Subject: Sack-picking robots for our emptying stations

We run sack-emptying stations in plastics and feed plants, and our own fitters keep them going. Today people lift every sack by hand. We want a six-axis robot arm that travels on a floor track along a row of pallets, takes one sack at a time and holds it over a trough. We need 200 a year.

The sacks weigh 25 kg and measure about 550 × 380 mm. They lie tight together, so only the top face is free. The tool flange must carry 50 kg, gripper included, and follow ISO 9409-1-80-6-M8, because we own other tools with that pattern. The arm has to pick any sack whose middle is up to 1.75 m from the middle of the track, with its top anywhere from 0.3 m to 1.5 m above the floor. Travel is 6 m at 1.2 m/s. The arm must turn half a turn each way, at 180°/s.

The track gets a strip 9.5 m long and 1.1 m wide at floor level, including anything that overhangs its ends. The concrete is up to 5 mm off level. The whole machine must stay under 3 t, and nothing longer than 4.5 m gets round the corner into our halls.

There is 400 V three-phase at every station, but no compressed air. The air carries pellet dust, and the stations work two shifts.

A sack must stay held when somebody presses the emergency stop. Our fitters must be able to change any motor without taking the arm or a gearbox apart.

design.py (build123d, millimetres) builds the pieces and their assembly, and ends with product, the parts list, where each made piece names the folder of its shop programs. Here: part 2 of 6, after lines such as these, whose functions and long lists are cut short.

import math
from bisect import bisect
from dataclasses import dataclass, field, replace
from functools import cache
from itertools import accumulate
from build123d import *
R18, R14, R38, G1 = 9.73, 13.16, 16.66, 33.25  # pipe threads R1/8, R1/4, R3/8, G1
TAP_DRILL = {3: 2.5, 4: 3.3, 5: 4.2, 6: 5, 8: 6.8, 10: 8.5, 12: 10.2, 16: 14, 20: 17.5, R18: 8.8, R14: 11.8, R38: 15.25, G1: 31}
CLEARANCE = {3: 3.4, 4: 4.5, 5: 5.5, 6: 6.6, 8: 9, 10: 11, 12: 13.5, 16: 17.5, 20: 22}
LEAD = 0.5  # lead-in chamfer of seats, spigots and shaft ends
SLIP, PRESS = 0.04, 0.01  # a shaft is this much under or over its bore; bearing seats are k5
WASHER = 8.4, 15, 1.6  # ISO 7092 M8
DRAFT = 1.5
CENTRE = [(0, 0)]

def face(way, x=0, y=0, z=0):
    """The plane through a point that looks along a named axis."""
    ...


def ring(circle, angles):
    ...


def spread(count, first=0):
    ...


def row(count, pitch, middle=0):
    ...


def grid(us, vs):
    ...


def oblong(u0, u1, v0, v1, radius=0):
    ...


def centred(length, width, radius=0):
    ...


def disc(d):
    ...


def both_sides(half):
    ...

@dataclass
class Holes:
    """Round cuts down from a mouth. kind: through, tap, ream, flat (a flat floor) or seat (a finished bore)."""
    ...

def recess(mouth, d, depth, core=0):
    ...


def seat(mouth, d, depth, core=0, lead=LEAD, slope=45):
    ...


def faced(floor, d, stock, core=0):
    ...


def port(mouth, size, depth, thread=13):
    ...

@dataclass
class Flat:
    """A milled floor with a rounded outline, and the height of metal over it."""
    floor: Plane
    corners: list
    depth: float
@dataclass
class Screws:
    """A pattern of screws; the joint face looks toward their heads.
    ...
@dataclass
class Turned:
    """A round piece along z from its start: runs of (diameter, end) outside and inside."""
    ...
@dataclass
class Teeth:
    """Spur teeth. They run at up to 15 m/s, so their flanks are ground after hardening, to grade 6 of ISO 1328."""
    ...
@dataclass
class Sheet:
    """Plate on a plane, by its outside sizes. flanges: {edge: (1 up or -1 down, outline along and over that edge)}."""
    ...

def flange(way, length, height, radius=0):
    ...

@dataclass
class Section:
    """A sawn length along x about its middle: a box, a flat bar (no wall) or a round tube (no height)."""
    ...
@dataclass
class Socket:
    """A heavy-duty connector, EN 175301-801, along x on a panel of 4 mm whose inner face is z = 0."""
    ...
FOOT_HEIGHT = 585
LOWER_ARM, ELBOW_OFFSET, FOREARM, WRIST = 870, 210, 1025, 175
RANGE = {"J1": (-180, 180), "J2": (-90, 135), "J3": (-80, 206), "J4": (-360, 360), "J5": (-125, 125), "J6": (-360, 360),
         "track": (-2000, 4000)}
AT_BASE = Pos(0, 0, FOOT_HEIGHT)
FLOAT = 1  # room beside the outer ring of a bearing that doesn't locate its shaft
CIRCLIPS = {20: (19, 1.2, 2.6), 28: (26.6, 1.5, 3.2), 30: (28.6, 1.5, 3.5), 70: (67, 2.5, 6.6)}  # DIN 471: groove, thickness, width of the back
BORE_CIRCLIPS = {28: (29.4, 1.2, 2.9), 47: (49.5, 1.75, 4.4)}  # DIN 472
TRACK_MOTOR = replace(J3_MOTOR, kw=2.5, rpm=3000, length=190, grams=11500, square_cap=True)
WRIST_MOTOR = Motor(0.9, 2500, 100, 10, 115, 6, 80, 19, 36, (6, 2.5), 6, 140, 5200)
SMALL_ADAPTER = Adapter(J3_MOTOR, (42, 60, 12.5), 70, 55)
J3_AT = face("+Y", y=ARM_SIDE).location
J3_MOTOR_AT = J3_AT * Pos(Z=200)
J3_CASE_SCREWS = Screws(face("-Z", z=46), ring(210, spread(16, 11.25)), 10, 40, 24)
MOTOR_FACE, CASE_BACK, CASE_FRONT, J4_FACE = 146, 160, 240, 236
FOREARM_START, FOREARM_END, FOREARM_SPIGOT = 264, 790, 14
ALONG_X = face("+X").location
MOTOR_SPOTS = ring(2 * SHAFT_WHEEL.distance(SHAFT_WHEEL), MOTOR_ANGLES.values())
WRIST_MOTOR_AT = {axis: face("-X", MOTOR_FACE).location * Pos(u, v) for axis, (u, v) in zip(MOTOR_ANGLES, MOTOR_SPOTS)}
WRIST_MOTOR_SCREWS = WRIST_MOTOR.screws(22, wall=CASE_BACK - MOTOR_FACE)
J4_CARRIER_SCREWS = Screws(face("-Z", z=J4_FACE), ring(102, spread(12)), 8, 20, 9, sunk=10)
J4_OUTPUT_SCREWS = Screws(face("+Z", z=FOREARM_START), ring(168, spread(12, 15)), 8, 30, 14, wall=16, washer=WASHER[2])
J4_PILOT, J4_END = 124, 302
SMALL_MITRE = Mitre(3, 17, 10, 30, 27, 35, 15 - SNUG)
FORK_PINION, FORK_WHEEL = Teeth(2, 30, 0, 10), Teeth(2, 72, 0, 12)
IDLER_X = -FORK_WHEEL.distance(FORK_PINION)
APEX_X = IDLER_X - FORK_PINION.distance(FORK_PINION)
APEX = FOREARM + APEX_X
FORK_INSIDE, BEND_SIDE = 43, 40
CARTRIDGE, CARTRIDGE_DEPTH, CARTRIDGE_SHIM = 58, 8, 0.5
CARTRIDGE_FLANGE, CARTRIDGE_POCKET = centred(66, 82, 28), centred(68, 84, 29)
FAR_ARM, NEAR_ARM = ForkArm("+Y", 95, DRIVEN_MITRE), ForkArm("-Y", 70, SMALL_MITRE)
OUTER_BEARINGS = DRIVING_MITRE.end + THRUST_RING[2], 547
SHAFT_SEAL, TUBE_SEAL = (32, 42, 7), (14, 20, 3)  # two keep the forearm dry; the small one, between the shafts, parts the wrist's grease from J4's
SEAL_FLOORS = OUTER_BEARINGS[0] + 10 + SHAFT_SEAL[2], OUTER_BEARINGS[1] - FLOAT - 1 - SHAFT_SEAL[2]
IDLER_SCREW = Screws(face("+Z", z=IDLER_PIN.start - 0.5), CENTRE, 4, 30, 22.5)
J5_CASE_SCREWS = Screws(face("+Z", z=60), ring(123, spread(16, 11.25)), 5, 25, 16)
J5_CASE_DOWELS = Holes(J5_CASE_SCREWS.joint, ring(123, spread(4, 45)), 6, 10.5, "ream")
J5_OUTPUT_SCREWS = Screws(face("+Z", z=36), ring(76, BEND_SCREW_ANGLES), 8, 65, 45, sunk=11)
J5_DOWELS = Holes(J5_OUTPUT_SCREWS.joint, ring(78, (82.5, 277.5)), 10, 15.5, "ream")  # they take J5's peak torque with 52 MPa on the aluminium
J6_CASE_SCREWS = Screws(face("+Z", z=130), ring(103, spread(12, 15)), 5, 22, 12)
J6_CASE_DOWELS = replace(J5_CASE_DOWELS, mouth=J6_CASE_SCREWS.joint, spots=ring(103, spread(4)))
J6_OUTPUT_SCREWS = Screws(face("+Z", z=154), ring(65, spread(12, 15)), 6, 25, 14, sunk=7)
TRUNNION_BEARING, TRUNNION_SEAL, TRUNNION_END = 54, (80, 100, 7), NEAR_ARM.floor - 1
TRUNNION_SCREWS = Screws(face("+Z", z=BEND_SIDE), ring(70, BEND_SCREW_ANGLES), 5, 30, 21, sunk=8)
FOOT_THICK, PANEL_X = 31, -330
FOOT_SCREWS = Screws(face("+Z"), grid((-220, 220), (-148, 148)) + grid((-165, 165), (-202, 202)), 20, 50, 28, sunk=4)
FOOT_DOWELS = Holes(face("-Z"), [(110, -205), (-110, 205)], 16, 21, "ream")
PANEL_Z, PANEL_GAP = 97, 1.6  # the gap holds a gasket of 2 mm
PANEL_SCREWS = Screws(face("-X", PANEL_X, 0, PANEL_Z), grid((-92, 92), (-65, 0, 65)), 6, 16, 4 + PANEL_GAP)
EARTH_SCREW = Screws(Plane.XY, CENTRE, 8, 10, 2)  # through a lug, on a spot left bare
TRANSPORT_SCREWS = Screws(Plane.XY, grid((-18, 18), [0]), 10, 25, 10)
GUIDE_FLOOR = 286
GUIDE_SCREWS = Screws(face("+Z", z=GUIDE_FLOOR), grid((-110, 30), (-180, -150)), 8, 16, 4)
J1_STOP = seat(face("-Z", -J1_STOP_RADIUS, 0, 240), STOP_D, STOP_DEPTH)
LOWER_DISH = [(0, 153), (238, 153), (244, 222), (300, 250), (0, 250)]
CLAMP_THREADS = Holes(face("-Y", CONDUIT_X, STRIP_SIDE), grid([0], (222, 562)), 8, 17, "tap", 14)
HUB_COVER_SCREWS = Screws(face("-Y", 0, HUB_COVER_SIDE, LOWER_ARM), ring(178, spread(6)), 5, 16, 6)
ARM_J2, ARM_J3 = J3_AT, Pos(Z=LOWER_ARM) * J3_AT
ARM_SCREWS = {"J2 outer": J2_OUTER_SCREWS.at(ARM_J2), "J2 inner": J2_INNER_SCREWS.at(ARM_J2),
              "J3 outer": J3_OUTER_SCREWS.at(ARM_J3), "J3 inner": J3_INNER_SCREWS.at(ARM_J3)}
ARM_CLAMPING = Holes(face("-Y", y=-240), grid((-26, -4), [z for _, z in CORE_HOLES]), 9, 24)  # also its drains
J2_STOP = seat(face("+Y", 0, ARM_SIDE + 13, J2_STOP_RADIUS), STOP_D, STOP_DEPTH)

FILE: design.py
# The stop's boss runs on through the hollow as a pillar, so that both walls share the post's moment: 110 MPa at J2's peak
STOP_BOSS = [(0, -34), (73, -34), (72, -20), (58, -12, 8), (56, 3), (0, 3)]
STOP_PILLAR = [(0, -116), (76, -116), (76, -108), (56, -96, 10), (60, -40, 10), (80, -28), (80, 0), (0, 0)]
ARM_PORTS = {f"{axis} grease inlet": port(face("-Y", 0, -LOWER_DISH[0][1], z), size, 30)  # into the carriers' bores; J3's lies under the hub cover
             for axis, z, size in (("J2", 0, R38), ("J3", LOWER_ARM, R18))}
ARM_CUTS = {
    "J2 face": faced(face("+Z", z=4), 270, 4, core=240).at(ARM_J2),
    "J2 pilot": seat(face("+Z", z=8), 245, 8, lead=0).at(ARM_J2),
    "J3 face": faced(face("+Z", z=4), 184, 4, core=156).at(ARM_J3),
    "J3 pilot": seat(face("+Z", z=8), 160, 8, lead=0).at(ARM_J3),
    "stop face": faced(J2_STOP.mouth, 60, 4),
    "stop seat": J2_STOP,
    "cover face": faced(HUB_COVER_SCREWS.joint, 214, 4, core=158),
    "clamp bosses": Holes(CLAMP_THREADS.mouth.offset(4), CLAMP_THREADS.spots, 44, 4, "flat"),
    **{f"{name} spot faces": replace(screws.sinks, d=28 if screws.size == 16 else 22) for name, screws in ARM_SCREWS.items()},
    **{f"{name} screws": screws.clear for name, screws in ARM_SCREWS.items()},
    "cover screws": HUB_COVER_SCREWS.tapped,
    "clamp threads": CLAMP_THREADS,
    "clamping holes": ARM_CLAMPING,
    **ARM_PORTS,
}

# ---------------------------------------------------------------- elbow housing
ELBOW_ROWS = [(-104, -10, 50, -48, 30, 3, 0), (-72, -30, 146, -60, 38, 4, 0), (-15, -20, 212, -66, 42, 4.5, 0),
              (55, 0, 250, -70, 44, 4.5, 0), (112, 30, 256, -72, 46, 4.5, 0)]
ELBOW_BOSS = [(0, 43), (234, 43), (238, 125), (236, 142, 12), (196, 171, 10), (0, 171)]
ELBOW_ROOM = [(0, 42), (183, 42), (183, 60), (172, 61), (172, 78), (206, 84, 6), (206, 128, 10), (122, 140, 6), (112, 156, 6), (0, 156)]
GEAR_CASE = [(0, -108), (119, -92, 10), (119, 124, 36), (0, 128), (-119, 124, 36), (-119, -92, 10)]
GEAR_ROOM, GEAR_ROOM_END = oblong(-103, 103, -77, 111, 26), 218
ELBOW_POCKET = [(128, -34, 10), (196, 8, 20), (222, 86, 14), (108, 86, 10)]  # far side
ELBOW_FOOT = 256  # the equipment boss runs on to here, as a foot for milling
IN_GEAR_CASE = Pos(Z=ELBOW_OFFSET)
MOTOR_PLATE = [(-118, -123, 36), (118, -123, 36), (118, 88, 8), (-118, 88, 8)]
MOTOR_PLATE_SCREWS = Screws(face("-X", CASE_BACK), grid((-110, 110), (58, -26, -84)) + grid((-62, 62), [-116]), 6, 20, 7, sunk=7)
PLATE_DOWELS = Holes(MOTOR_PLATE_SCREWS.joint, [(-110.5, 16), (110.5, -55)], 6, 10.5, "ream")  # they set the wrist gears' centre distances
GUARD_SCREWS = Screws(face("-X", MOTOR_FACE), grid([-84], (-95, -45)), 6, 16, 6, wall=CASE_BACK - MOTOR_FACE)
EQUIPMENT_SCREWS = Screws(face("+Z", 229, 0, ELBOW_OFFSET + 134), grid([0], (-44, 44)), 10, 16, 0)
J3_STOP = replace(J1_STOP, mouth=face("-Y", 200, -112, 102))  # meets the lower arm 2 to 3 degrees past each end of the range
HARNESS_CLAMPS = Holes(face("+Y", 0, 119, 225), grid((229, 174), [0]), 8, 22, "tap", 19)  # for the conduit's end and the cable star
ELBOW_PORTS = {"J3 grease outlet": port(face("-Z", 0, -20, -119.5), R38, 20), "J4 grease inlet": port(face("+Y", 192, 119, 180), R18, 19)}
ELBOW_CUTS = {
    "J3 face": faced(face("-Z", z=46), 242, 4, core=180).at(J3_AT),
    "J3 pilot": seat(face("-Z", z=46), 190, 18, core=168, lead=1.2, slope=30).at(J3_AT),
    "J3 case screws": J3_CASE_SCREWS.tapped.at(J3_AT),
    "stop face": faced(J3_STOP.mouth, 54, 8),
    "stop seat": J3_STOP,
    "J3 motor pad": Flat(Plane(J3_MOTOR_AT).offset(-SMALL_ADAPTER.thick), centred(164, 164, 40), 4),
    **SMALL_ADAPTER.pad_cuts("J3", J3_MOTOR_AT, 21),
    "plate face": Flat(face("-X", CASE_BACK, 0, ELBOW_OFFSET), oblong(-165, 165, -150, 89, 40), 7),
    "plate screws": MOTOR_PLATE_SCREWS.tapped.at(IN_GEAR_CASE),
    "plate dowels": PLATE_DOWELS.at(IN_GEAR_CASE),
    "carrier counterbores": J4_CARRIER_SCREWS.sinks.at(IN_GEAR_CASE * ALONG_X),
    "front face": Flat(face("+X", CASE_FRONT, 0, ELBOW_OFFSET), oblong(-165, 165, -97, 150, 40), 7),
    "J4 pilot": seat(face("+X", CASE_FRONT, 0, ELBOW_OFFSET), J4_PILOT, CASE_FRONT - J4_FACE),
    "sleeve way": recess(face("+X", J4_FACE, 0, ELBOW_OFFSET), 54, 20),
    "carrier screws": replace(J4_CARRIER_SCREWS.clear, mouth=face("+X", J4_FACE, 0, ELBOW_OFFSET), depth=J4_FACE - GEAR_ROOM_END),
    "equipment pad": Flat(EQUIPMENT_SCREWS.joint, centred(82, 220, 40), 6),
    "equipment screws": EQUIPMENT_SCREWS.tapped,
    "harness clamps": HARNESS_CLAMPS,
    **ELBOW_PORTS,
}
MOTOR_PLATE_CUTS = {
    "motor spigots": Holes(face("-X", MOTOR_FACE), MOTOR_SPOTS, WRIST_MOTOR.spigot, 14.5, "seat", lead=LEAD),
    **{f"{axis} motor screws": WRIST_MOTOR_SCREWS.tapped.at(place) for axis, place in WRIST_MOTOR_AT.items()},
    "guard screws": GUARD_SCREWS.tapped,
    "counterbores": MOTOR_PLATE_SCREWS.sinks,
    "plate screws": MOTOR_PLATE_SCREWS.clear,
    "dowels": replace(PLATE_DOWELS, mouth=face("-X", MOTOR_FACE), depth=CASE_BACK - MOTOR_FACE),
    "shaft bearing": seat(face("+X", CASE_BACK), 28, 8 + FLOAT),
}

# ---------------------------------------------------------------- forearm, fork and bend housing
BULKHEAD, FOREARM_WAIST = 301, 490
FOREARM_BODY = [(0, 270), (150, 270), (149, 313, 8), (122, 326, 8), (121, 425, 200), (108, FOREARM_WAIST, 200), (105, 770), (0, 770)]
FOREARM_FLANGES = [(184, 259.5, 282), (140, 754.5, 793.5), (96, 780, 807.5)]  # diameter, start, end
FOREARM_ROOM = [(0, 257), (129, 257), (129, BULKHEAD, 4), (35, BULKHEAD), (35, 330), (101, 334, 8), (100, 425), (88, FOREARM_WAIST), (85, 769, 8), (35, 777),
                (35, 809), (0, 809)]
FOREARM_PORTS = {"J4 grease outlet": port(face("+Y", 311, 78), R18, 19, 11)}  # far side
FOREARM_WEEP = Holes(face("-Z", 350, 0, -62), CENTRE, 5, 14)  # shows a worn seal
FORK_SCREWS = Screws(face("-X", FOREARM_END), ring(124, spread(8, 22.5)), 8, 55, 32, washer=WASHER[2])
FOREARM_BACK_FACES = {"root flange": faced(face("+X", FOREARM_START + 14), 190, 4, core=152),
                      "wrist flange": faced(face("-X", FOREARM_END - 32), 146, 4, core=108)}
SEAT_FLOORS = APEX - OUTER_BEARINGS[0] - 9, APEX - OUTER_BEARINGS[1] + FLOAT
FOREARM_CUTS = {
    "spigot end": faced(face("+X", FOREARM_END + FOREARM_SPIGOT), 100, 4, core=32),
    "front bearing": seat(face("+X", FOREARM_END + FOREARM_SPIGOT), 47, FOREARM_END + FOREARM_SPIGOT - SEAT_FLOORS[0], core=33),
    "front seal": seat(face("+X", SEAT_FLOORS[0]), SHAFT_SEAL[1], SHAFT_SEAL[2] + 1, core=33),
    "front shaft way": recess(face("+X", APEX - SEAL_FLOORS[0]), 38, 6, core=33),
    "fork screws": replace(FORK_SCREWS.clear, mouth=face("+X", FOREARM_END)),
    "root face": faced(face("-X", FOREARM_START), 190, 5, core=126),
    "reducer pilot": seat(face("-X", FOREARM_START), 136, J4_END + 2 - FOREARM_START, core=32),
    "rear bearing": seat(face("-X", J4_END + 2), 47, SEAT_FLOORS[1] - J4_END - 2, core=33),
    "rear seal": seat(face("-X", SEAT_FLOORS[1]), SHAFT_SEAL[1], SHAFT_SEAL[2] + 1, core=33),
    "rear shaft way": recess(face("-X", APEX - SEAL_FLOORS[1]), 38, 7, core=33),
    "grease way": recess(face("-X", J4_END + 2, 58), 10, 13),
    "reducer screws": replace(J4_OUTPUT_SCREWS.clear, mouth=face("-X", FOREARM_START)),
}
FORK_BACK, FORK_PILOT, BARREL = FOREARM_END - FOREARM, 90, 170
FOREARM_SHOULDER = faced(face("+X", FOREARM_END), 146, FOREARM_SPIGOT + 4, core=FORK_PILOT - SLIP)
FORK_BODY = [(0, FORK_BACK - 6), (141, FORK_BACK - 6), (141, -163, 12), (124, -140, 20), (88, -102), (0, -102)]
FORK_OUTLINE = both_sides([(85, 85, 85), (-36, 85, 85), (-80, 41, 24), (-104, 41, 60), (-140, 52, 60), (-214, 54, 52)])
CORED_GEAR_ROOMS, CORED_SEAT = ((0, 142), (IDLER_X, 63), (APEX_X, 63)), 50
# The wrist has one grease fill, which is changed in three runs, each with one outlet open. From the J5 inlet to the drain it passes the far gears
# and the barrel; from that inlet to the port in the bend housing it passes the J5 reducer and, by the holes in wheels, cartridges and trunnion,
# the near gears; and from that port it passes the J6 reducer to the outlet in the middle of the tool flange
PORT_BOSS = [(0, -14), (26, -14), (23, 0, 2), (0, 0)]
FORK_PORTS = {"J5 grease inlet": port(face("+X", BARREL / 2, 84), R18, 19), "wrist grease drain": port(face("-Z", APEX_X - 10, 0, -77), R18, 36, 11)}
BEND_PORTS = {"J6 grease inlet": port(face("+Z", 94, 0, 58), R18, 18, 11)}


def cartridge_cuts(plane, top, arm, bottom):
    """A cartridge's pocket and seat, between those heights over the apex."""
    screws = arm.cartridge_screws.at(plane.location)
    floor = arm.floor - CARTRIDGE_DEPTH
    return {"cartridge pocket": Flat(screws.joint, CARTRIDGE_POCKET, top - floor),
            "cartridge seat": seat(screws.joint, CARTRIDGE, floor - bottom, core=CORED_SEAT - 10, lead=0), "cartridge screws": screws.tapped}


def fork_arm_cuts(side, arm):
    cuts = {"cover face": Flat(arm.plane(arm.rim), oblong(-235, 105, -100, 100, 40), 4),
            "wheel room": recess(arm.plane(arm.rim), FORK_WHEEL.tip + 4, 17, core=88),
            "idler room": recess(arm.plane(arm.rim, IDLER_X), FORK_PINION.tip + 4, 17),
            "idler seat": seat(arm.plane(arm.floor, IDLER_X), 12, -IDLER_SCREW.joint.origin.Z),
            "idler screw": IDLER_SCREW.tapped.at(arm.plane(arm.floor, IDLER_X).location),
            **cartridge_cuts(arm.plane(0, APEX_X), arm.rim, arm, arm.mitre.back), "cover screws": arm.cover_screws.tapped}
    return {f"{side} {name}": feature for name, feature in cuts.items()}


FORK_CUTS = {
    "back face": faced(face("-X", FORK_BACK), 146, 7, core=82),
    "forearm pilot": seat(face("-X", FORK_BACK), FORK_PILOT, FOREARM_SPIGOT + 2, core=85),
    "forearm screws": FORK_SCREWS.tapped.at(Pos(-FOREARM, 0, 0)),
    **fork_arm_cuts("far", FAR_ARM),
    "reducer room": recess(FAR_ARM.plane(FAR_ARM.floor), 135, 35, core=104),
    "reducer pilot": seat(FAR_ARM.plane(60), 113, 18, core=104),
    "reducer screws": J5_CASE_SCREWS.tapped.at(FAR_ARM.plane(0).location),
    "reducer dowels": J5_CASE_DOWELS.at(FAR_ARM.plane(0).location),
    **fork_arm_cuts("near", NEAR_ARM),
    "trunnion bearing": seat(NEAR_ARM.plane(NEAR_ARM.floor), 110, NEAR_ARM.floor - TRUNNION_BEARING, core=88),
    "trunnion seal": seat(NEAR_ARM.plane(TRUNNION_BEARING), TRUNNION_SEAL[1], TRUNNION_SEAL[2] + LEAD, core=88),
    **FORK_PORTS,
}
BEND_OUTLINE = [(-64, -64, 62), (36, -66, 80), (96, -44, 10), (98, 0), (96, 44, 10), (36, 66, 80), (-64, 64, 62)]
BEND_NOSE = [(0, 60), (76, 62), (116, 88, 6), (116, 136), (0, 136)]
BEND_GEAR_ROOM = [(0, -31), (62, -31, 4), (62, 28), (53, 31), (53, 46), (0, 46)]
MITRE_ROOMS = 62, 90  # cored round the small and the large mitre gears, whose tips they clear by 3.5 mm or more
BEND_REDUCER_ROOM = [(0, 68), (54, 68, 3), (56, 96), (82, 98, 3), (82, 136), (0, 136)]
BEND_CUTS = {
    "far side": faced(face("+Y", y=BEND_SIDE), BARREL + 6, 23),
    "carrier pilot": seat(face("+Y", y=BEND_SIDE), 94, 4),
    "carrier screws": J5_OUTPUT_SCREWS.tapped.at(FAR_ARM.plane(0).location),
    "carrier dowels": J5_DOWELS.at(FAR_ARM.plane(0).location),
    "grease way": Holes(face("+Y", y=BEND_SIDE - 4), CENTRE, 10, 6),
    "near side": faced(face("-Y", y=-BEND_SIDE), BARREL + 6, 19, core=50),
    "trunnion pilot": seat(face("-Y", y=-BEND_SIDE), CARTRIDGE, 12, core=52),
    "trunnion screws": TRUNNION_SCREWS.tapped.at(NEAR_ARM.plane(0).location),
    "nose": faced(face("+X", 130), 122, 5, core=78),
    "reducer pilot": seat(face("+X", 130), 88, 31, core=80),
    "reducer screws": J6_CASE_SCREWS.tapped.at(ALONG_X),
    "reducer dowels": J6_CASE_DOWELS.at(ALONG_X),
    **cartridge_cuts(face("+X"), 99, NEAR_ARM, SMALL_MITRE.back),
    **BEND_PORTS,
}

# ================================================================ sizes: flange and suction head, from the flange's face

TOOL_SCREWS = Screws(Plane.XY, ring(80, spread(6)), 8, 25, 14)  # ISO 9409-1-80-6-M8
TOOL_FLANGE = Turned(-23, [(100, 0)], [(78, -21), (TAP_DRILL[R38] - 1, -8), (50, 0)])
FLANGE_PORTS = {"J6 grease outlet": port(face("+Z", z=-8), R38, 13)}  # reached through the head adapter
FLANGE_SCREWS = J6_OUTPUT_SCREWS.at(Pos(Z=-WRIST))
TOOL_DOWEL = Holes(Plane.XY, ring(80, [90]), 8, 10, "ream")
FLANGE_CUTS = {"counterbores": FLANGE_SCREWS.sinks, "carrier screws": FLANGE_SCREWS.clear, "tool screws": TOOL_SCREWS.tapped, "dowel": TOOL_DOWEL,
               **FLANGE_PORTS}
POST_SPOTS = ring(84, (30, 150, 210, 330))
POST_START, POST_END, HEAD_TOP, HEAD_BOTTOM, LIP_THICK = 14, 130, 142, 200, 25
LIP_SQUEEZE = 7  # by a sack at -200 mbar, which the mouth then holds with 880 N
# Friction on the lip holds a sack of 25 kg sideways with 320 N. While the vacuum switch reports a sack, the controller keeps the head under 6 m/s2: 150 N.
RIM_HEIGHT, RIM_WALL = 12, 3  # backs the foam against the vacuum and the sack's side pull
HEAD_ADAPTER = Turned(-6, [(50 - SLIP, 0), (116, POST_START)], [(24, POST_START)])
POST_TOP_SCREWS = Screws(face("-Z", z=POST_START), POST_SPOTS, 8, 20, 5, sunk=9)
POST_FOOT_SCREWS = Screws(face("+Z", z=POST_END), POST_SPOTS, 8, 65, 51)  # their heads lie in the suction room, on sealing washers
HEAD_ADAPTER_CUTS = {"counterbores": POST_TOP_SCREWS.sinks, "post screws": POST_TOP_SCREWS.clear,
                     "flange screws": replace(TOOL_SCREWS.clear, mouth=face("-Z")), "dowel": Holes(face("-Z"), ring(80, [-90]), 8, 8, "ream")}
POST = Turned(POST_START, [(16, POST_END)])
POST_THREADS = [replace(screws.tapped, spots=CENTRE) for screws in (POST_TOP_SCREWS, POST_FOOT_SCREWS)]
HEAD_PLATE = Sheet(face("+Z", z=POST_END), HEAD_TOP - POST_END, centred(140, 72, 6), holes=[Holes(face("+Z", z=HEAD_TOP), POST_SPOTS, 9, 12)])
MOUTH = 272, 164, 24
HEAD, HEAD_MOUTH = centred(320, 200, 24), centred(*MOUTH)
HEAD_ROOM = centred(MOUTH[0] - 2 * RIM_WALL, MOUTH[1] - 2 * RIM_WALL, MOUTH[2] - RIM_WALL)
HOSE_PORT = port(face("-Z", -20, -62, HEAD_TOP), G1, 40, 20)
VACUUM_PORT = port(face("-Z", -45, 62, HEAD_TOP), R18, 40)
HEAD_CUTS = {"suction room": Flat(face("+Z", z=HEAD_BOTTOM - 20), HEAD_ROOM, 20 + RIM_HEIGHT),
             "post screws": Holes(face("+Z", z=HEAD_BOTTOM - 20), POST_SPOTS, 9, 38),
             **{f"{side} slot": Flat(face("-Z", x, 0, HEAD_TOP + 30), centred(34, 240, 11), 30) for side, x in (("rear", -87), ("front", 87))},
             "hose port": HOSE_PORT, "switch port": VACUUM_PORT}
LIP = Sheet(face("+Z", z=HEAD_BOTTOM), LIP_THICK, centred(308, 198, 30), windows=[HEAD_MOUTH])
SACK_TOP = 84
SACK_ROWS = [(x, -wide, wide, -high, high, 4, 0) for x, wide, high in
             ((-276, 160, 26), (-262, 182, 60), (-218, 190, 84), (-150, 192, 91), (150, 192, 91), (218, 190, 84), (262, 182, 60), (276, 160, 26))]

# ================================================================ sizes: guards, panel and clamps

TRANSPORT_PAD = Sheet(Plane.XY, 10, centred(72, 34, 4), holes=[TRANSPORT_SCREWS.clear])
CLAMP_RISE, CLAMP_WIDTH, CLAMP_STUD, HOSE = 29, 36, 16, 42
TWIN_OFFSET = -30, 68  # the hose's ring beside and over the conduit's
ENCODER_LEAD = 5.5
# A rubber star in a holder of its own grips each lead as it leaves the conduit: (place, diameter) by axis and plug
STAR = {**{(axis, 0): (spot, d) for axis, spot, d in zip(("J4", "J3", "J5", "J6"), ring(24, spread(4)), (9, 9, 10, 9))},
        **{(axis, 1): (spot, ENCODER_LEAD) for axis, spot in zip(("J4", "J3", "J5", "J6"), ring(29, spread(4, 45)))}, "switch": ((0, 0), 5)}
GUIDE_CLAMPS = Holes(face("+Y", y=-314), [(120, -362), (-150, -356)], 9, 4)
CABLE_GUIDE = Sheet(face("+Z", z=GUIDE_FLOOR), 4, oblong(-130, 50, -318, -106), holes=[GUIDE_SCREWS.clear, GUIDE_CLAMPS], flanges={
    0: (1, [(0, 24), (-50, 50, 10), (-50, 92, 10), (20, 86, 20), (70, 62, 20), (104, 100, 10), (296, 108, 10), (304, 24, 8), (180, 24)]),
    2: (1, [(0, 60), (-44, 110, 10), (-44, 186, 14), (56, 242, 30), (142, 254, 14), (148, 172, 8), (180, 164, 6)])}, deburred=True)
STRIP_CLAMP = Holes(CLAMP_THREADS.mouth.offset(4), [(-88, 406)], 9, 4)
CONDUIT_STRIP = Sheet(CLAMP_THREADS.mouth, 4, [*oblong(-32, 32, 180, 610, 8), (-32, 434, 6), (-122, 434, 8), (-122, 374, 8), (-32, 374, 6)],
                      holes=[Holes(STRIP_CLAMP.mouth, CLAMP_THREADS.spots, 9, 4), STRIP_CLAMP], deburred=True)
HUB_CLAMP = Holes(HUB_COVER_SCREWS.joint.offset(6), [(-22, 54)], 9, 6)
HUB_COVER = Sheet(HUB_COVER_SCREWS.joint, 6, disc(196), holes=[HUB_COVER_SCREWS.clear, HUB_CLAMP])
MOTOR_GUARD = Sheet(face("-Y", y=-112), 6, [(MOTOR_FACE, 24), (MOTOR_FACE, 116), (-28, 116, 8), (-34, 4, 8), (-112, 4, 10), (-112, -50, 10),
                                            (-10, -50, 10), (10, 4, 8), (70, 4, 8), (70, 24)],
                    {0: flange(-1, 92, 48, 6)}, [oblong(-8, 44, 24, 96, 6)], [GUARD_SCREWS.clear])

# The panel's inner face is z = 0, and the base's inside lies toward +z
PANEL_AT = face("+X", PANEL_X - PANEL_GAP, 0, PANEL_Z).location
LARGE_SOCKET, SMALL_SOCKET = Socket("24B", 130, (-25, 25)), Socket("10B", 83, (0,))
LEVER_WIDTH, LEVER_REACH = 57, 16  # a locking lever at each end, which reaches so far past the screws
PANEL_SOCKETS = [(LARGE_SOCKET, Pos(0, -47)), (SMALL_SOCKET, Pos(24, 48))]  # the arm's power, signals; 38 mm of finger room between their levers
BATTERY_PLACES, BOARD_PLACE = [Pos(30, v) * Rot(Z=90) for v in row(3, 20)], Pos(-50, 22) * Rot(Z=90)
BATTERY_SCREWS = Screws(Plane.XY, grid([0], (-31, 31)), 3, 6, 2, wall=4)
BOARD_SIZE, BOARD_THICK, BOARD_RISE = (80, 56), 1.6, 8
BOARD_SCREWS = Screws(Plane.XY, grid((-35, 35), (-23, 23)), 3, 6, BOARD_THICK)
SUPPLY_HEADER, BATTERY_HEADERS, ENCODER_HEADERS = (-20, -22), grid([24], row(3, 13, 5)), grid([-24], row(3, 13, 5))
BOARD_AT = BOARD_PLACE * Pos(Z=BOARD_RISE)
SPACER_THREADS = Holes(Plane(BOARD_PLACE), BOARD_SCREWS.spots, 3, 4, "tap", 4)
PANEL = Sheet(face("+Z", z=-4), 4, centred(204, 164, 8), windows=[socket.window(place) for socket, place in PANEL_SOCKETS],
              holes=[PANEL_SCREWS.clear.at(PANEL_AT.inverse()), SPACER_THREADS, *(socket.screws.tapped.at(place) for socket, place in PANEL_SOCKETS),
                     *(BATTERY_SCREWS.tapped.at(place) for place in BATTERY_PLACES)])
PANEL_GASKET = Sheet(Plane.XY, 2, PANEL.corners, windows=[centred(166, 138, 6)], holes=[Holes(face("+Z", z=2), PANEL_SCREWS.spots, CLEARANCE[6], 2)])

# ================================================================ sizes: track; a section is drawn about its middle, on the near side

SPLICE_X, SECTION, BED_SIDE = 1025, 4000, 398  # the bed ends 100 mm past the chain's furthest bend
BED_BOTTOM, BEAM_TOP, SEAT_TOP, TRAY_Z, COVER_TOP = 60, 260, 280, 140, 360
BEAM_WIDTH, BEAM_WALL = 150, 8
SECTIONS = [Pos(x, 0, 0) for x in row(2, SECTION, SPLICE_X)]
SIDES = [section * Rot(Z=turn) for section in SECTIONS for turn in (0, 180)]
ENDS = [Pos(SPLICE_X, 0, 0) * Rot(Z=turn) for turn in (0, 180)]
FOOT_STEPS = [280 + 750 * k for k in range(5)]  # from the splice
CROSS_STEPS = FOOT_STEPS + [SECTION - FOOT_STEPS[0]]
RAIL_Y, RAIL_WIDTH, RAIL_HEIGHT, RAIL_PITCH = 295, 34, 29, 80  # size 35 rail, ISO 12090
RACK_Y, RACK_WIDTH, RACK_PITCH, RACK_LENGTH, RACK_HOLES = -210, 27, 10, 1000, 125
# A long rail and a rack lie across the splice and hold the two sections in line; their own butts lie on unbroken seats.
LONG_RAIL, SHORT_RAIL = 3520, 1760
END_RAILS = [end * Pos(X=x) for end in ENDS for x in row(2, LONG_RAIL + SHORT_RAIL)]
RACKS = [Pos(X=x) for x in row(7, RACK_LENGTH, SPLICE_X)]
BLOCK_HEIGHT, FACING = 48, 2  # what is milled off the carriage's faces after welding
CARRIAGE_Z = SEAT_TOP + BLOCK_HEIGHT - FACING
CARRIAGE_TOP = CARRIAGE_Z + 25


def rail_screws(length):
    return Screws(face("+Z", 0, -RAIL_Y, SEAT_TOP), grid(row(length // RAIL_PITCH, RAIL_PITCH), [0]), 8, 30, 20, sunk=9, wall=20)


def rack_screws(length):
    return Screws(face("+Z", 0, RACK_Y - 16, SEAT_TOP), grid(row(length // RACK_HOLES, RACK_HOLES), [0]), 8, 30, 20, sunk=9, wall=20)


COVER_LENGTH = SECTION / 3
COVERS, SEAMS = ([end * Pos(X=x) for end in ENDS for x in row(count, COVER_LENGTH)] for count in (6, 5))
COVER_SCREWS = Screws(face("-Y", 0, -BED_SIDE, 236), grid(row(3, 595), [0]), 5, 10, 2, wall=BEAM_WALL)
STRAP_SCREWS = Screws(face("-Y", 0, -BED_SIDE, 291), grid((-14, 14), (-15, 15)), 4, 6, 2, wall=4)
SPLICE_SCREWS = Screws(face("-Y", 0, BEAM_WALL - BED_SIDE, 136), grid((-95, -20, 20, 95), (-46, 46)), 12, 30, BEAM_WALL + 10, wall=12)
SPLICE_DOWELS = Holes(SPLICE_SCREWS.clear.mouth, grid((-58, 58), [-46]), 12, 10, "ream")  # reamed through with the sections in line
SPLICES = [end * web for end in ENDS for web in (Location(), Pos(Y=BEAM_WIDTH - 2 * BED_SIDE) * Rot(Z=180))]  # both webs of each beam
END_SCREWS = Screws(face("+X", SECTION, 0, BEAM_TOP + 10), grid((-315, -258, 258, 315), [0]), 10, 25, 10)
TRAY_SCREWS = Screws(face("+Z", z=TRAY_Z), grid(row(2, SECTION - 2 * FOOT_STEPS[0]), (-180, 180)), 5, 8, 3, wall=5)
BEAM_EARTHS = [face("+Y", x, BEAM_WIDTH - BED_SIDE, 205).location for x in row(2, SECTION - 360)]
# The overrun switch hangs under the carriage and meets a cam 10 mm past each end of the range; slots set the cams
TRACK_SWITCH = Holes(face("-Z", -400, 190, CARRIAGE_Z), CENTRE, 12, 25, "tap", 25, fine=1)  # M12 x 1, IEC 60947-5-2
CAM_LENGTH, RIB_TOP = 100, SEAT_TOP + 5
CAMS = [Pos(TRACK_SWITCH.mouth.origin.X + end + math.copysign(CAM_LENGTH / 2 + 10, end), 245, RIB_TOP) for end in RANGE["track"]]
CAM_SCREWS = Screws(Plane.XY, grid((-25, 25), [0]), 6, 12, 3)
SWITCH_CAM = Sheet(Plane.XY, 3, oblong(*row(2, CAM_LENGTH), -70, 12, 4), windows=[oblong(*row(2, 24, u), -3.3, 3.3, 3) for u, _ in CAM_SCREWS.spots])
# Two blocks at each end carry four buffers, 15 mm past the range, which take the carriage's 660 J at full speed
BUFFER, STOP_X, STOP_HEIGHT = (70, 70, 12, 16), 3600, 90
RIB_Y = (RAIL_WIDTH / 2 - RAIL_Y, RACK_Y - RACK_WIDTH)
STOP_BLOCKS = [end * Pos(STOP_X, side * sum(RIB_Y) / 2, RIB_TOP + STOP_HEIGHT / 2) * Rot(Z=90) for end in ENDS for side in (-1, 1)]

STOP_SCREWS = Screws(face("+Z", z=-STOP_HEIGHT / 2), grid([0], (-20, 20)), 16, 110, STOP_HEIGHT, wall=RIB_TOP - BEAM_TOP)
BUFFER_THREADS = Holes(face("+Y", 0, 40, 18), grid((-37, 37), [0]), 12, 24, "tap", 20)
STOP_BLOCK = Section(144, 80, STOP_HEIGHT, holes=[STOP_SCREWS.clear, BUFFER_THREADS])
SEAT_Y, SEAT_WIDTH, SEAT_LENGTH = -270, 120, SECTION // 2  # two bars are butt-welded on each beam
BEAM_AT, SEAT_AT = Pos(0, BEAM_WIDTH / 2 - BED_SIDE, (BED_BOTTOM + BEAM_TOP) / 2), Pos(0, SEAT_Y, (BEAM_TOP + RIB_TOP) / 2)
SEATS = [side * Pos(X=x) * SEAT_AT for side in SIDES for x in row(2, SEAT_LENGTH)]
CROSSES = [Pos(SPLICE_X + side * step, 0, TRAY_Z - 40) * Rot(Z=90) for side in (-1, 1) for step in CROSS_STEPS]


def on_seat(place):
    """A place on the bed, as the rail seat under it sees it."""
    return min(SEATS, key=lambda bar: (bar.position - place.position).length).inverse() * place


def at_both_ends(holes, length):
    """A pattern that lies across a butt joint, as it falls on one of the pieces."""
    return replace(holes, spots=[(u - math.copysign(length / 2, u), v) for u, v in holes.spots])


WEB_HOLES = [at_both_ends(replace(holes, mouth=SPLICE_SCREWS.joint.offset(BEAM_WALL), depth=BEAM_WALL), SECTION).at(Rot(Z=turn) * BEAM_AT.inverse())
             for holes in (SPLICE_SCREWS.clear, SPLICE_DOWELS) for turn in (0, 180)]
BEAM = Section(SECTION, BEAM_WIDTH, BEAM_TOP - BED_BOTTOM, BEAM_WALL, WEB_HOLES + [holes.at(BEAM_AT.inverse()) for holes in (
    *(COVER_SCREWS.tapped.at(Pos(X=x)) for x in row(3, COVER_LENGTH)),
    *(replace(EARTH_SCREW, wall=BEAM_WALL).tapped.at(place) for place in BEAM_EARTHS))])
# The welded section is stress-relieved, and two lanes are milled along each seat. The rib between them is the datum shoulder of rail and rack.
SEAT_LANES = {name: Flat(face("+Z", 0, -SEAT_Y, SEAT_TOP - SEAT_AT.position.Z), oblong(*row(2, SEAT_LENGTH), *ys), RIB_TOP - SEAT_TOP)
              for name, ys in (("rail lane", (SEAT_Y - SEAT_WIDTH / 2, RIB_Y[0])), ("rack lane", (RIB_Y[1], SEAT_Y + SEAT_WIDTH / 2)))}
RAIL_SEAT = Section(SEAT_LENGTH, SEAT_WIDTH, RIB_TOP - BEAM_TOP, holes=[
    rail_screws(SEAT_LENGTH).tapped.at(SEAT_AT.inverse()), rack_screws(SEAT_LENGTH).tapped.at(SEAT_AT.inverse()),
    *(CAM_SCREWS.tapped.at(on_seat(cam)) for cam in CAMS), *(STOP_SCREWS.tapped.at(on_seat(block)) for block in STOP_BLOCKS[:2]),
    *(replace(END_SCREWS.tapped, mouth=face(way, z=END_SCREWS.joint.origin.Z - SEAT_AT.position.Z).offset(SEAT_LENGTH / 2), spots=grid((-45, 12), [0]))
      for way in ("+X", "-X"))])
CROSS_MEMBER = Section(2 * (BED_SIDE - BEAM_WIDTH), 80, 80, 5, [replace(TRAY_SCREWS.tapped, mouth=face("+Z", z=40), spots=grid((-180, 180), [0]))])
SIDE_COVER = Sheet(face("-Y", y=-BED_SIDE), 2, oblong(*row(2, COVER_LENGTH - 2), 226, COVER_TOP), {2: flange(-1, COVER_LENGTH - 2, 52)},
                   holes=[COVER_SCREWS.clear, at_both_ends(STRAP_SCREWS.clear, COVER_LENGTH)], deburred=True)
COVER_STRAP = Sheet(STRAP_SCREWS.joint.offset(-4), 4, centred(48, 50, 4), holes=[STRAP_SCREWS.tapped])  # behind each seam of the covers
SPLICE_PLATE = Sheet(SPLICE_SCREWS.joint.offset(BEAM_WALL), 10, centred(240, 132, 4), holes=[SPLICE_SCREWS.clear, SPLICE_DOWELS])
NUT_PLATE = Sheet(SPLICE_SCREWS.joint.offset(-12), 12, centred(230, 118, 4),  # inside the beams
                  holes=[SPLICE_SCREWS.tapped, replace(SPLICE_DOWELS, mouth=SPLICE_SCREWS.joint, depth=12)])
END_PLATE_HALF = [(400, BED_BOTTOM, 10), (400, 382, 10), (170, 382, 10), (170, TRAY_Z, 10)]
END_PLATE = Sheet(face("+X", SECTION), END_SCREWS.grip, END_PLATE_HALF + [(-u, v, r) for u, v, r in END_PLATE_HALF[::-1]],
                  holes=[END_SCREWS.clear], deburred=True)
# A foot is set between two nuts on its stud, and reaches under both webs of the beam, which stands on it. J2's peak torque swings it by 54 MPa.
LEVELLER_OUT, FLOOR_THICK, FOOT_Z, STUD_LENGTH = 44, 20, 40, 85
LEVELLER_Y = -BED_SIDE - LEVELLER_OUT
BED_FOOT = Sheet(face("+Z", 0, LEVELLER_Y, FOOT_Z), BED_BOTTOM - FOOT_Z, oblong(-86, 86, -44, LEVELLER_OUT + BEAM_WIDTH, 4),
                 holes=[Holes(face("+Z", 0, LEVELLER_Y, BED_BOTTOM), CENTRE, 22, BED_BOTTOM - FOOT_Z)])
FOOT_GUSSET = Sheet(face("+X", -5, LEVELLER_Y, BED_BOTTOM), 10, [(-38, 0), (LEVELLER_OUT, 0), (LEVELLER_OUT, 56), (20, 56), (-38, 36)])
ANCHOR_HOLES = Holes(face("+Z", 0, LEVELLER_Y, FLOOR_THICK), grid((-97, 97), [-20]), 13.5, FLOOR_THICK)
LEVELLER_THREAD = port(ANCHOR_HOLES.mouth, 20, FLOOR_THICK, FLOOR_THICK)
FLOOR_PLATE = Sheet(face("+Z", y=LEVELLER_Y), FLOOR_THICK, oblong(-115, 115, -48, 60, 4), holes=[ANCHOR_HOLES, LEVELLER_THREAD])
FEET = [Pos(X=SPLICE_X + side * step) * Rot(Z=turn) for side in (-1, 1) for turn in (0, 180) for step in FOOT_STEPS]

# ---------------------------------------------------------------- cable chain
LINK, LINK_HEIGHT, LINK_WIDTH, LINK_BEND = 125, 70, 150, 45
CHAIN_START = Vector(1675, 75, TRAY_Z + 3 + LINK_HEIGHT / 2 + 1)
# Over the range the lower run goes from 1 to 25 links, and the upper from 26 to 2: the chain outlasts the buffers' stroke by 200 mm and more.
CHAIN_LINKS, LOWER_RUN = 30, 9


def link_angles(rolled=0):
    """The direction of each link, after so many have rolled from the upper run onto the tray."""
    drawn, angles = ([min(max(LINK_BEND * (k - LOWER_RUN - shift), 0), 180) for k in range(1, CHAIN_LINKS + 1)] for shift in (0, rolled))
    rise = sum(math.sin(math.radians(a)) - math.sin(math.radians(b)) for a, b in zip(angles, drawn))
    return [a + math.degrees(rise / angles.count(180)) * (a == 180) for a in angles]


def link_bends(rolled=0):
    angles = link_angles(rolled)
    return [b - a for a, b in zip([0] + angles, angles)]


CHAIN_PINS = list(accumulate((Vector(LINK, 0, 0).rotate(Axis.Y, -a) for a in link_angles()), initial=CHAIN_START))
CHAIN_END = CHAIN_PINS[-1]
CHAIN_SCREWS = Screws(face("+Z", -62, 0, -LINK_HEIGHT / 2 - 1), grid([0], (-45, 45)), 6, 12, 6, wall=6)
TRUNKS = {"main axes": (-37, 20), "upper axes": (-15, 20), "track": (11, 12), "blower": (24, 10), "signals": (41, 20)}  # place across the chain, diameter
TRUNK_RISE = LINK_HEIGHT / 2 + 1
TRUNK_SCREW = Screws(Plane.XY, CENTRE, 6, 60, 54)
BED_CLAMP = Pos(CHAIN_START - (LINK, 0, TRUNK_RISE))
# The supply box is a closed length of tube, with a bracket seal-welded over each end. The connectors stand on their gaskets on its top, 80 mm apart,
# and their inserts lift out for wiring. Trunks and earth wires leave by glands
BOX_SIZE, BOX_WALL, BOX_RISE = (296, 150, 60), 4, 42
SUPPLY_AT = Pos(1200, 0, TRAY_Z + 3 + BOX_RISE) * Rot(Z=90)
LARGE_INLET, SMALL_INLET = (replace(socket, glands=()) for socket in (LARGE_SOCKET, SMALL_SOCKET))
BOX_SOCKETS = [(socket, face("-Z", u, 0, BOX_SIZE[2] / 2 - BOX_WALL).location * Rot(Z=-90))
               for socket, u in zip([LARGE_INLET] + 3 * [SMALL_INLET], row(4, 80))]  # arm, track, blower, signals
GLANDS = {32: (36, 20), 20: (24, 12), 16: (20, 10), 12: (15, 6)}  # by the thread, M x 1.5 of EN 60423: flats, cable
BOX_GLANDS = {name: Holes(face("-Y", u, -BOX_SIZE[1] / 2), CENTRE, size, BOX_WALL, "tap", BOX_WALL, fine=1.5) for name, u, size in (
    ("rear earth", -120, 12), ("front earth", -90, 12), ("main axes", -40, 32), ("upper axes", 8, 32), ("track", 55, 20), ("blower", 85, 16),
    ("signals", 122, 32))}
BOX_CUTS = {**{f"window {k}": Flat(face("+Z", z=BOX_SIZE[2] / 2 - BOX_WALL - 0.5), socket.window(place), BOX_WALL + 0.5)
               for k, (socket, place) in enumerate(BOX_SOCKETS, 1)},
            **{f"connector {k} screws": socket.screws.tapped.at(place) for k, (socket, place) in enumerate(BOX_SOCKETS, 1)},
            **{f"{name} gland": thread for name, thread in BOX_GLANDS.items()}}
SUPPLY_BOX, BOX_ENDS = Section(*BOX_SIZE, BOX_WALL), [SUPPLY_AT * Rot(Z=turn) for turn in (0, 180)]
SUPPLY_SCREWS = Screws(face("+Z", BOX_SIZE[0] / 2 + 24, 0, -BOX_RISE), grid([0], (-45, 45)), 6, 12, 4)
SUPPLY_BRACKET = Sheet(face("+X", BOX_SIZE[0] / 2), 4, [(-79, -BOX_RISE), (79, -BOX_RISE), (79, 34, 8), (-79, 34, 8)], {0: flange(1, 158, 36, 6)},
                       holes=[SUPPLY_SCREWS.clear])
CLINCH_HOLES = [Holes(screws.joint, screws.spots, 8.7, 3)
                for screws in (*map(SUPPLY_SCREWS.at, BOX_ENDS), TRUNK_SCREW.at(BED_CLAMP), CHAIN_SCREWS.at(Pos(CHAIN_START)))]
TRAY = Sheet(face("+Z", z=TRAY_Z), 3, centred(SECTION - 2, 410), {0: flange(1, SECTION - 2, 40), 2: flange(1, SECTION - 2, 40)},
             holes=[TRAY_SCREWS.clear, *(holes.at(SECTIONS[1].inverse()) for holes in CLINCH_HOLES)], deburred=True)

# ---------------------------------------------------------------- carriage
BLOCKS = [Pos(x, y, SEAT_TOP) for x, y in grid((-340, 250), (-RAIL_Y, RAIL_Y))]
BLOCK_SCREWS = Screws(face("+Z", z=BLOCK_HEIGHT), grid((-31, 31), (-41, 41)), 10, 40, 25 - FACING, wall=18)
# The blocks' four seats are milled in one set-up after welding; the near pair's outer walls are their datum shoulders.
BLOCK_SEATS = {f"block seat {k}": Flat(face("-Z", x, y + 2.5 * (y < 0), CARRIAGE_Z + FACING), centred(130, 105, 6.5), FACING)
               for k, (x, y, _) in enumerate((block.position for block in BLOCKS), 1)}
PINION = Teeth(RACK_PITCH / math.pi, 24, SEAT_TOP + 1 - CARRIAGE_TOP, SEAT_TOP + 30 - CARRIAGE_TOP)
DRIVE_AT = Pos(395, RACK_Y + PINION.module * PINION.count / 2, CARRIAGE_TOP)
GEARBOX_HEIGHT, GEARBOX_RATIO = 108, 10
# A felt pinion, fed through its axle by the lubricator, greases the drive pinion and so the rack
FELT, FELT_ANGLE = Teeth(PINION.module, 17, PINION.start + 2, PINION.end - 2), 135
FELT_AT = DRIVE_AT * Pos(*ring(2 * FELT.distance(PINION), [FELT_ANGLE])[0])
FELT_AXLE = Turned(FELT.start - 3, [(18, FELT.start - 0.1), (12, FELT.end + 0.1), (24, -25), (10, -13)])
FELT_THREAD = port(face("-Z", z=-25), 10, 18, 15).at(FELT_AT)
BATTERY_CASE, CASE_AT = (70, 28, 24), Pos(290, 20, CARRIAGE_TOP) * Rot(Z=-90)  # in the track encoder's lead
CASE_SCREWS = Screws(Plane.XY, grid([0], (-21, 21)), 4, 10, 3)
GEARBOX_SCREWS = Screws(Plane.XY, ring(154, spread(4)), 8, 25, 12, wall=25)  # the gearbox shifts 0.5 mm on them, to set the backlash
PINION_SCREW = Screws(face("-Z", z=PINION.start), CENTRE, 12, 20, 3)
TRACK_MOTOR_AT = DRIVE_AT * Pos(Z=GEARBOX_HEIGHT)
TRACK_MOTOR_SCREWS = TRACK_MOTOR.screws(25)
BRACKET_SCREWS = Screws(face("+Z", 452, -42, CARRIAGE_TOP), grid((-30, 30), [0]), 8, 16, 6, wall=25)
TRUNK_Y = 285
CARRIAGE_CLAMPS = [Pos(CHAIN_END - (LINK, 0, TRUNK_RISE)), *(Pos(x, TRUNK_Y, CARRIAGE_TOP) for x in (190, -150))]
CHAIN_BRACKET = Sheet(face("-Y", y=-4), 6, oblong(405, 535, CARRIAGE_TOP, CHAIN_END.Z - TRUNK_RISE), {0: flange(1, 130, 54, 6), 2: flange(-1, 130, 162, 6)},
                      holes=[BRACKET_SCREWS.clear, CHAIN_SCREWS.tapped.at(Pos(CHAIN_END)), replace(TRUNK_SCREW, wall=6).tapped.at(CARRIAGE_CLAMPS[0])])
OILER_AT = Pos(400, 212, CARRIAGE_TOP)
OILER_SCREWS = Screws(Plane.XY, grid((-52, 52), [0]), 8, 20, 6, wall=25)
GREASE_WAY = Holes(face("+Z", 366, 150, CARRIAGE_TOP), CENTRE, 48, 25)  # for the lines to the runner blocks
CARRIAGE_EARTH = Pos(-275, 180, CARRIAGE_TOP) * Rot(Z=180)
CARRIAGE_CLAMPING = Holes(face("+Z", z=CARRIAGE_TOP), grid((-240, 240), (-120, 120)), 9, 25)
CARRIAGE = Sheet(face("+Z", z=CARRIAGE_Z), 25, oblong(-450, 500, -358, 358, 15), holes=[
    Holes(Plane(DRIVE_AT), CENTRE, 91, 25), *(BLOCK_SCREWS.clear.at(block) for block in BLOCKS), GEARBOX_SCREWS.tapped.at(DRIVE_AT),
    BRACKET_SCREWS.tapped, OILER_SCREWS.tapped.at(OILER_AT), TRACK_SWITCH, GREASE_WAY, EARTH_SCREW.tapped.at(CARRIAGE_EARTH),
    CARRIAGE_CLAMPING, FELT_THREAD, CASE_SCREWS.tapped.at(CASE_AT), *(TRUNK_SCREW.tapped.at(place) for place in CARRIAGE_CLAMPS[1:])])
RISER_THICK = 25 - FACING
RISER_VENTS = Holes(face("+Z", z=FOOT_HEIGHT + FACING), grid((-40, 40), (-40, 40)), 9, 25)  # in the base's hollow, where the plate stays unmilled
RISER_TOP = Sheet(face("+Z", z=FOOT_HEIGHT - RISER_THICK), 25, centred(500, 464, 15), holes=[RISER_VENTS], deburred=True)
RISER_CUTS = {**{f"robot's seat {k}": Flat(Plane(AT_BASE * Rot(Z=angle)), oblong(-255, 255, 60, 255, 40), FACING) for k, angle in enumerate(spread(4), 1)},
              "foot screws": replace(FOOT_SCREWS, wall=RISER_THICK).tapped.at(AT_BASE),
              "foot dowels": replace(FOOT_DOWELS.facing, depth=RISER_THICK).at(AT_BASE)}
RISER = Section(FOOT_HEIGHT - RISER_THICK - CARRIAGE_TOP, 400, 450, 10)

# ---------------------------------------------------------------- blower stand and mast
DECK_Z, DECK_THICK, BLOWER_Z = 742, 8, 850
STAND_RAIL, STAND_LEG = Section(880, 40, 40, 3), Section(DECK_Z - CARRIAGE_TOP - 40, 40, 40, 3)
STAND_YS, LEG_XS = (-100, 140), (-1160, -622)
# The lower arm's heel sweeps a circle of 570 mm radius, down to 855 mm over the floor; the blower and its hoses keep outside or under it.
BLOWER_X, BLOWER_Y = -855, 150
BLOWER_AT, MAST_AT = Pos(BLOWER_X, BLOWER_Y, BLOWER_Z), Pos(-760, -200, DECK_Z + DECK_THICK)
BLOWER_OUTLET = port(face("+X", 200, 82, 62), G1, 20, 16)
DECK_POST = port(face("+Z", -615, -40, DECK_Z + DECK_THICK), 8, DECK_THICK, DECK_THICK)
TIE_AT = Pos(-750, -400, 865) * Rot(X=-40) * Rot(Y=15)
FILTER_AT, VALVE_AT, PORT_DROP = Pos(-880, -165, DECK_Z), Pos(-670, -165, DECK_Z), 105
BLOWER_SCREWS = Screws(Plane.XY, grid((-40, 100), (-132, 132)), 10, 25, 6)
BLOWER_HOLES = Holes(Plane(BLOWER_AT), BLOWER_SCREWS.spots, CLEARANCE[10], 5)
MAST_SCREWS = Screws(Plane.XY, grid((-32, 32), (-32, 32)), 8, 16, 8, wall=DECK_THICK)
HANGER_SCREWS = Screws(Plane.XY, grid((-28, 28), [0]), 8, 20, DECK_THICK)
DECK = Sheet(face("+Z", z=DECK_Z), DECK_THICK, oblong(-1190, -600, -250, 310, 10),
             holes=[DECK_POST, MAST_SCREWS.tapped.at(MAST_AT), HANGER_SCREWS.clear.at(FILTER_AT), HANGER_SCREWS.clear.at(VALVE_AT)], deburred=True)
PEDESTAL = Sheet(face("+Z", BLOWER_X, BLOWER_Y, BLOWER_Z - 5), 5, oblong(-75, 140, -148, 148), holes=[BLOWER_HOLES],
                 flanges={edge: flange(-1, 296, BLOWER_Z - DECK_Z - DECK_THICK) for edge in (1, 3)})
MAST_FOOT = Sheet(Plane.XY, 8, centred(90, 90, 8), windows=[disc(12)], holes=[MAST_SCREWS.clear])
MAST, MAST_SLEEVE = Section(960, 42, wall=3), Section(120, 54, wall=3)
EDGE_BUSH = Turned(-20, [(47.7, 0), (54, 4)], [(43, 4)])
SLEEVE_AT = MAST_AT * Pos(-35, 0, 8 + MAST.length + MAST_SLEEVE.width / 2)

# ================================================================ sketches and features


def path_of(corners):
    """Round a polygon of (u, v) or (u, v, radius): each point, with the radius of the arc that ends there (+ turns left)."""
    path = []
    for before, corner, after in zip(corners[-1:] + corners[:-1], corners, corners[1:] + corners[:1]):
        here, radius = Vector(corner[:2]), corner[2] if len(corner) > 2 else 0
        back, ahead = ((Vector(other[:2]) - here).normalized() for other in (before, after))
        reach = radius / math.tan(math.radians(back.get_angle(ahead)) / 2)
        path.append((here + back * reach, 0))
        if radius:
            path.append((here + ahead * reach, math.copysign(radius, ahead.cross(back).Z)))
    return [(point, radius) for (last, _), (point, radius) in zip(path[-1:] + path[:-1], path) if (point - last).length > 1e-6]


def outline(corners, plane=Plane.XY):
    """The sketch of a rounded polygon."""
    path, edges = path_of(corners), []
    for (a, _), (b, radius) in zip(path[-1:] + path[:-1], path):
        if radius:
            chord = b - a
            bulge = math.copysign(abs(radius) - math.sqrt(max(radius ** 2 - chord.length ** 2 / 4, 0)), radius)
            edges.append(Edge.make_three_point_arc(a, (a + b) / 2 + Vector(chord.Y, -chord.X).normalized() * bulge, b))
        else:
            edges.append(Edge.make_line(a, b))
    return plane * Face(Wire(edges))


def prism(corners, plane, height, mode=Mode.ADD):
    extrude(outline(corners, plane), height, dir=plane.z_dir, mode=mode)


def spun(points, plane=Plane.XY):
    """The solid of a half section of (diameter, height) or (diameter, height, radius) about a plane's normal."""
    half = outline([(d / 2, *rest) for d, *rest in points], Plane(plane.origin, plane.x_dir, -plane.y_dir))
    return Solid.revolve(half, 360, Axis(plane.origin, plane.z_dir))


def turn(points, plane=Plane.XY, mode=Mode.ADD):
    add(spun(points, plane), mode=mode)


def turn_steps(blank):
    turn(blank.line(1) + blank.line(-1)[::-1])


def rod(d, start, end, plane=Plane.XY, mode=Mode.ADD):
    add(Solid.make_cylinder(d / 2, end - start, plane.offset(start)), mode=mode)


def band(bore, d, start, end, plane=Plane.XY, mode=Mode.ADD):
    turn([(bore, start), (d, start), (d, end), (bore, end)], plane, mode)


def hexagon(flats):
    return ring(flats / math.cos(math.pi / 6), spread(6))


def boss(corners, plane, height, edge=0):
    """A cast pad with draft and a rounded top edge."""
    pad = Solid.extrude_taper(outline(corners, plane), plane.z_dir * height, DRAFT)
    add(pad.fillet(edge, pad.faces().sort_by(Axis(plane.origin, plane.z_dir))[-1].edges()) if edge else pad)


def blend(casting, radius, *spots):
    """Fillets the inside corners of a casting that run through these places."""
    for spot in spots:
        fillet(min(casting.edges(), key=lambda edge: (edge @ 0.5 - Vector(spot)).length), radius)


def drafted(low, high, half):
    """The section of a slab that stands across the parting: thickest there, and thinner toward both ends."""
    lean = half * math.tan(math.radians(DRAFT))
    return [(low, 0), (low + lean, -half), (high - lean, -half), (high, 0), (high - lean, half), (low + lean, half)]


def with_draft(solid, low, high):
    """A solid whose flat bottom and top lean in to both sides of the parting y = 0."""
    return solid & Solid.extrude(outline(drafted(low, high, 250), Plane((-500, 0, 0), (0, 0, 1), (1, 0, 0))), (1000, 0, 0))


def cheek(corners, way, inner, outer):
    """A cast slab that stands across the parting z = 0, with draft on both its sides."""
    with BuildPart() as slab:
        prism(corners, face(way).offset(inner - 1), outer - inner + 2)
        prism(drafted(inner, outer, 100), Plane((0, 0, 0), face(way).z_dir, face(way).x_dir).offset(-250), 500, Mode.INTERSECT)
    return slab.part


def hole_section(holes):
    d, depth = holes.d, holes.depth
    if holes.kind == "ream" or holes.kind == "tap" and holes.thread < depth:
        pilot, full, depth = (holes.tap_drill, holes.thread, depth) if holes.kind == "tap" else (d - 0.2, depth, depth + 1)
        return [(0, 0), (d, 0), (d, -full), (pilot, -full), (pilot, -depth), (0, -depth - pilot / 2 * math.tan(math.radians(20)))]
    mouth = [(d + 2 * holes.lead, 0), (d, -holes.lead / math.tan(math.radians(holes.slope)))] if holes.lead else [(d, 0)]
    return [(0, 0), *mouth, (d, -depth), (0, -depth)]


def cut(*features):
    """Takes machined features out of the piece being built."""
    for feature in features:
        if isinstance(feature, Flat):
            prism(feature.corners, feature.floor, feature.depth, Mode.SUBTRACT)
        else:
            add([spun(hole_section(feature), Plane(place)) for place in feature.places()], mode=Mode.SUBTRACT)


def cut_round(feature):
    """Takes away the ring between a feature's core and its diameter."""
    band(feature.core, feature.d, -feature.depth, 0, feature.mouth, Mode.SUBTRACT)


def tooth_outline(teeth):
    """The sketch of a 20 degree involute wheel with a tooth on +x."""
    pitch = teeth.module * teeth.count / 2
    base, tip, root = pitch * math.cos(math.radians(20)), teeth.tip / 2 + 0.02, pitch - 1.25 * teeth.module
    foot = max(base, root)

    def involute(r):
        angle = math.acos(min(1, base / r))
        return math.tan(angle) - angle

    def point(r, middle, side):
        angle = middle + side * ((math.pi * teeth.module / 2 - teeth.backlash) / (2 * pitch) + involute(pitch) - involute(r))
        return r * math.cos(angle), r * math.sin(angle), teeth.start

    edges, step = [], 2 * math.pi / teeth.count
    for middle in (k * step for k in range(teeth.count)):
        for side in (-1, 1):
            edges.append(Edge.make_three_point_arc(*(point(r, middle, side) for r in (foot, (foot + tip) / 2, tip))))
            if root < foot:
                edges.append(Edge.make_line(point(root, middle, side), point(foot, middle, side)))
        edges.append(Edge.make_three_point_arc(*(point(tip, middle, side) for side in (-1, 0, 1))))
        edges.append(Edge.make_line(point(root, middle, 1), point(root, middle + step, -1)))
    return Wire.combine(edges)[0]


def cut_teeth(teeth):
    rim = Wire.make_circle(teeth.tip / 2 + 1, Plane.XY.offset(teeth.start))
    extrude(Face(rim, [tooth_outline(teeth)]), teeth.end - teeth.start, dir=(0, 0, 1), mode=Mode.SUBTRACT)


def add_teeth(teeth):
    extrude(Face(tooth_outline(teeth)), teeth.end - teeth.start, dir=(0, 0, 1))


def cut_keyway(width, reach, start, end):
    prism(oblong(0, reach, -width / 2, width / 2), Plane.XY.offset(start), end - start, Mode.SUBTRACT)


def circlip_groove(d, start):
    """Diameter, start and end."""
    return CIRCLIPS[d][0], start, start + CIRCLIPS[d][1] + 0.1


def bore_groove(d, end):
    """Diameter, start and end of the groove for a circlip in a bore."""
    return BORE_CIRCLIPS[d][0], end - BORE_CIRCLIPS[d][1] - 0.1, end


def cut_circlip_groove(d, start):
    floor, start, end = circlip_groove(d, start)
    band(floor, d + 1, start, end, mode=Mode.SUBTRACT)
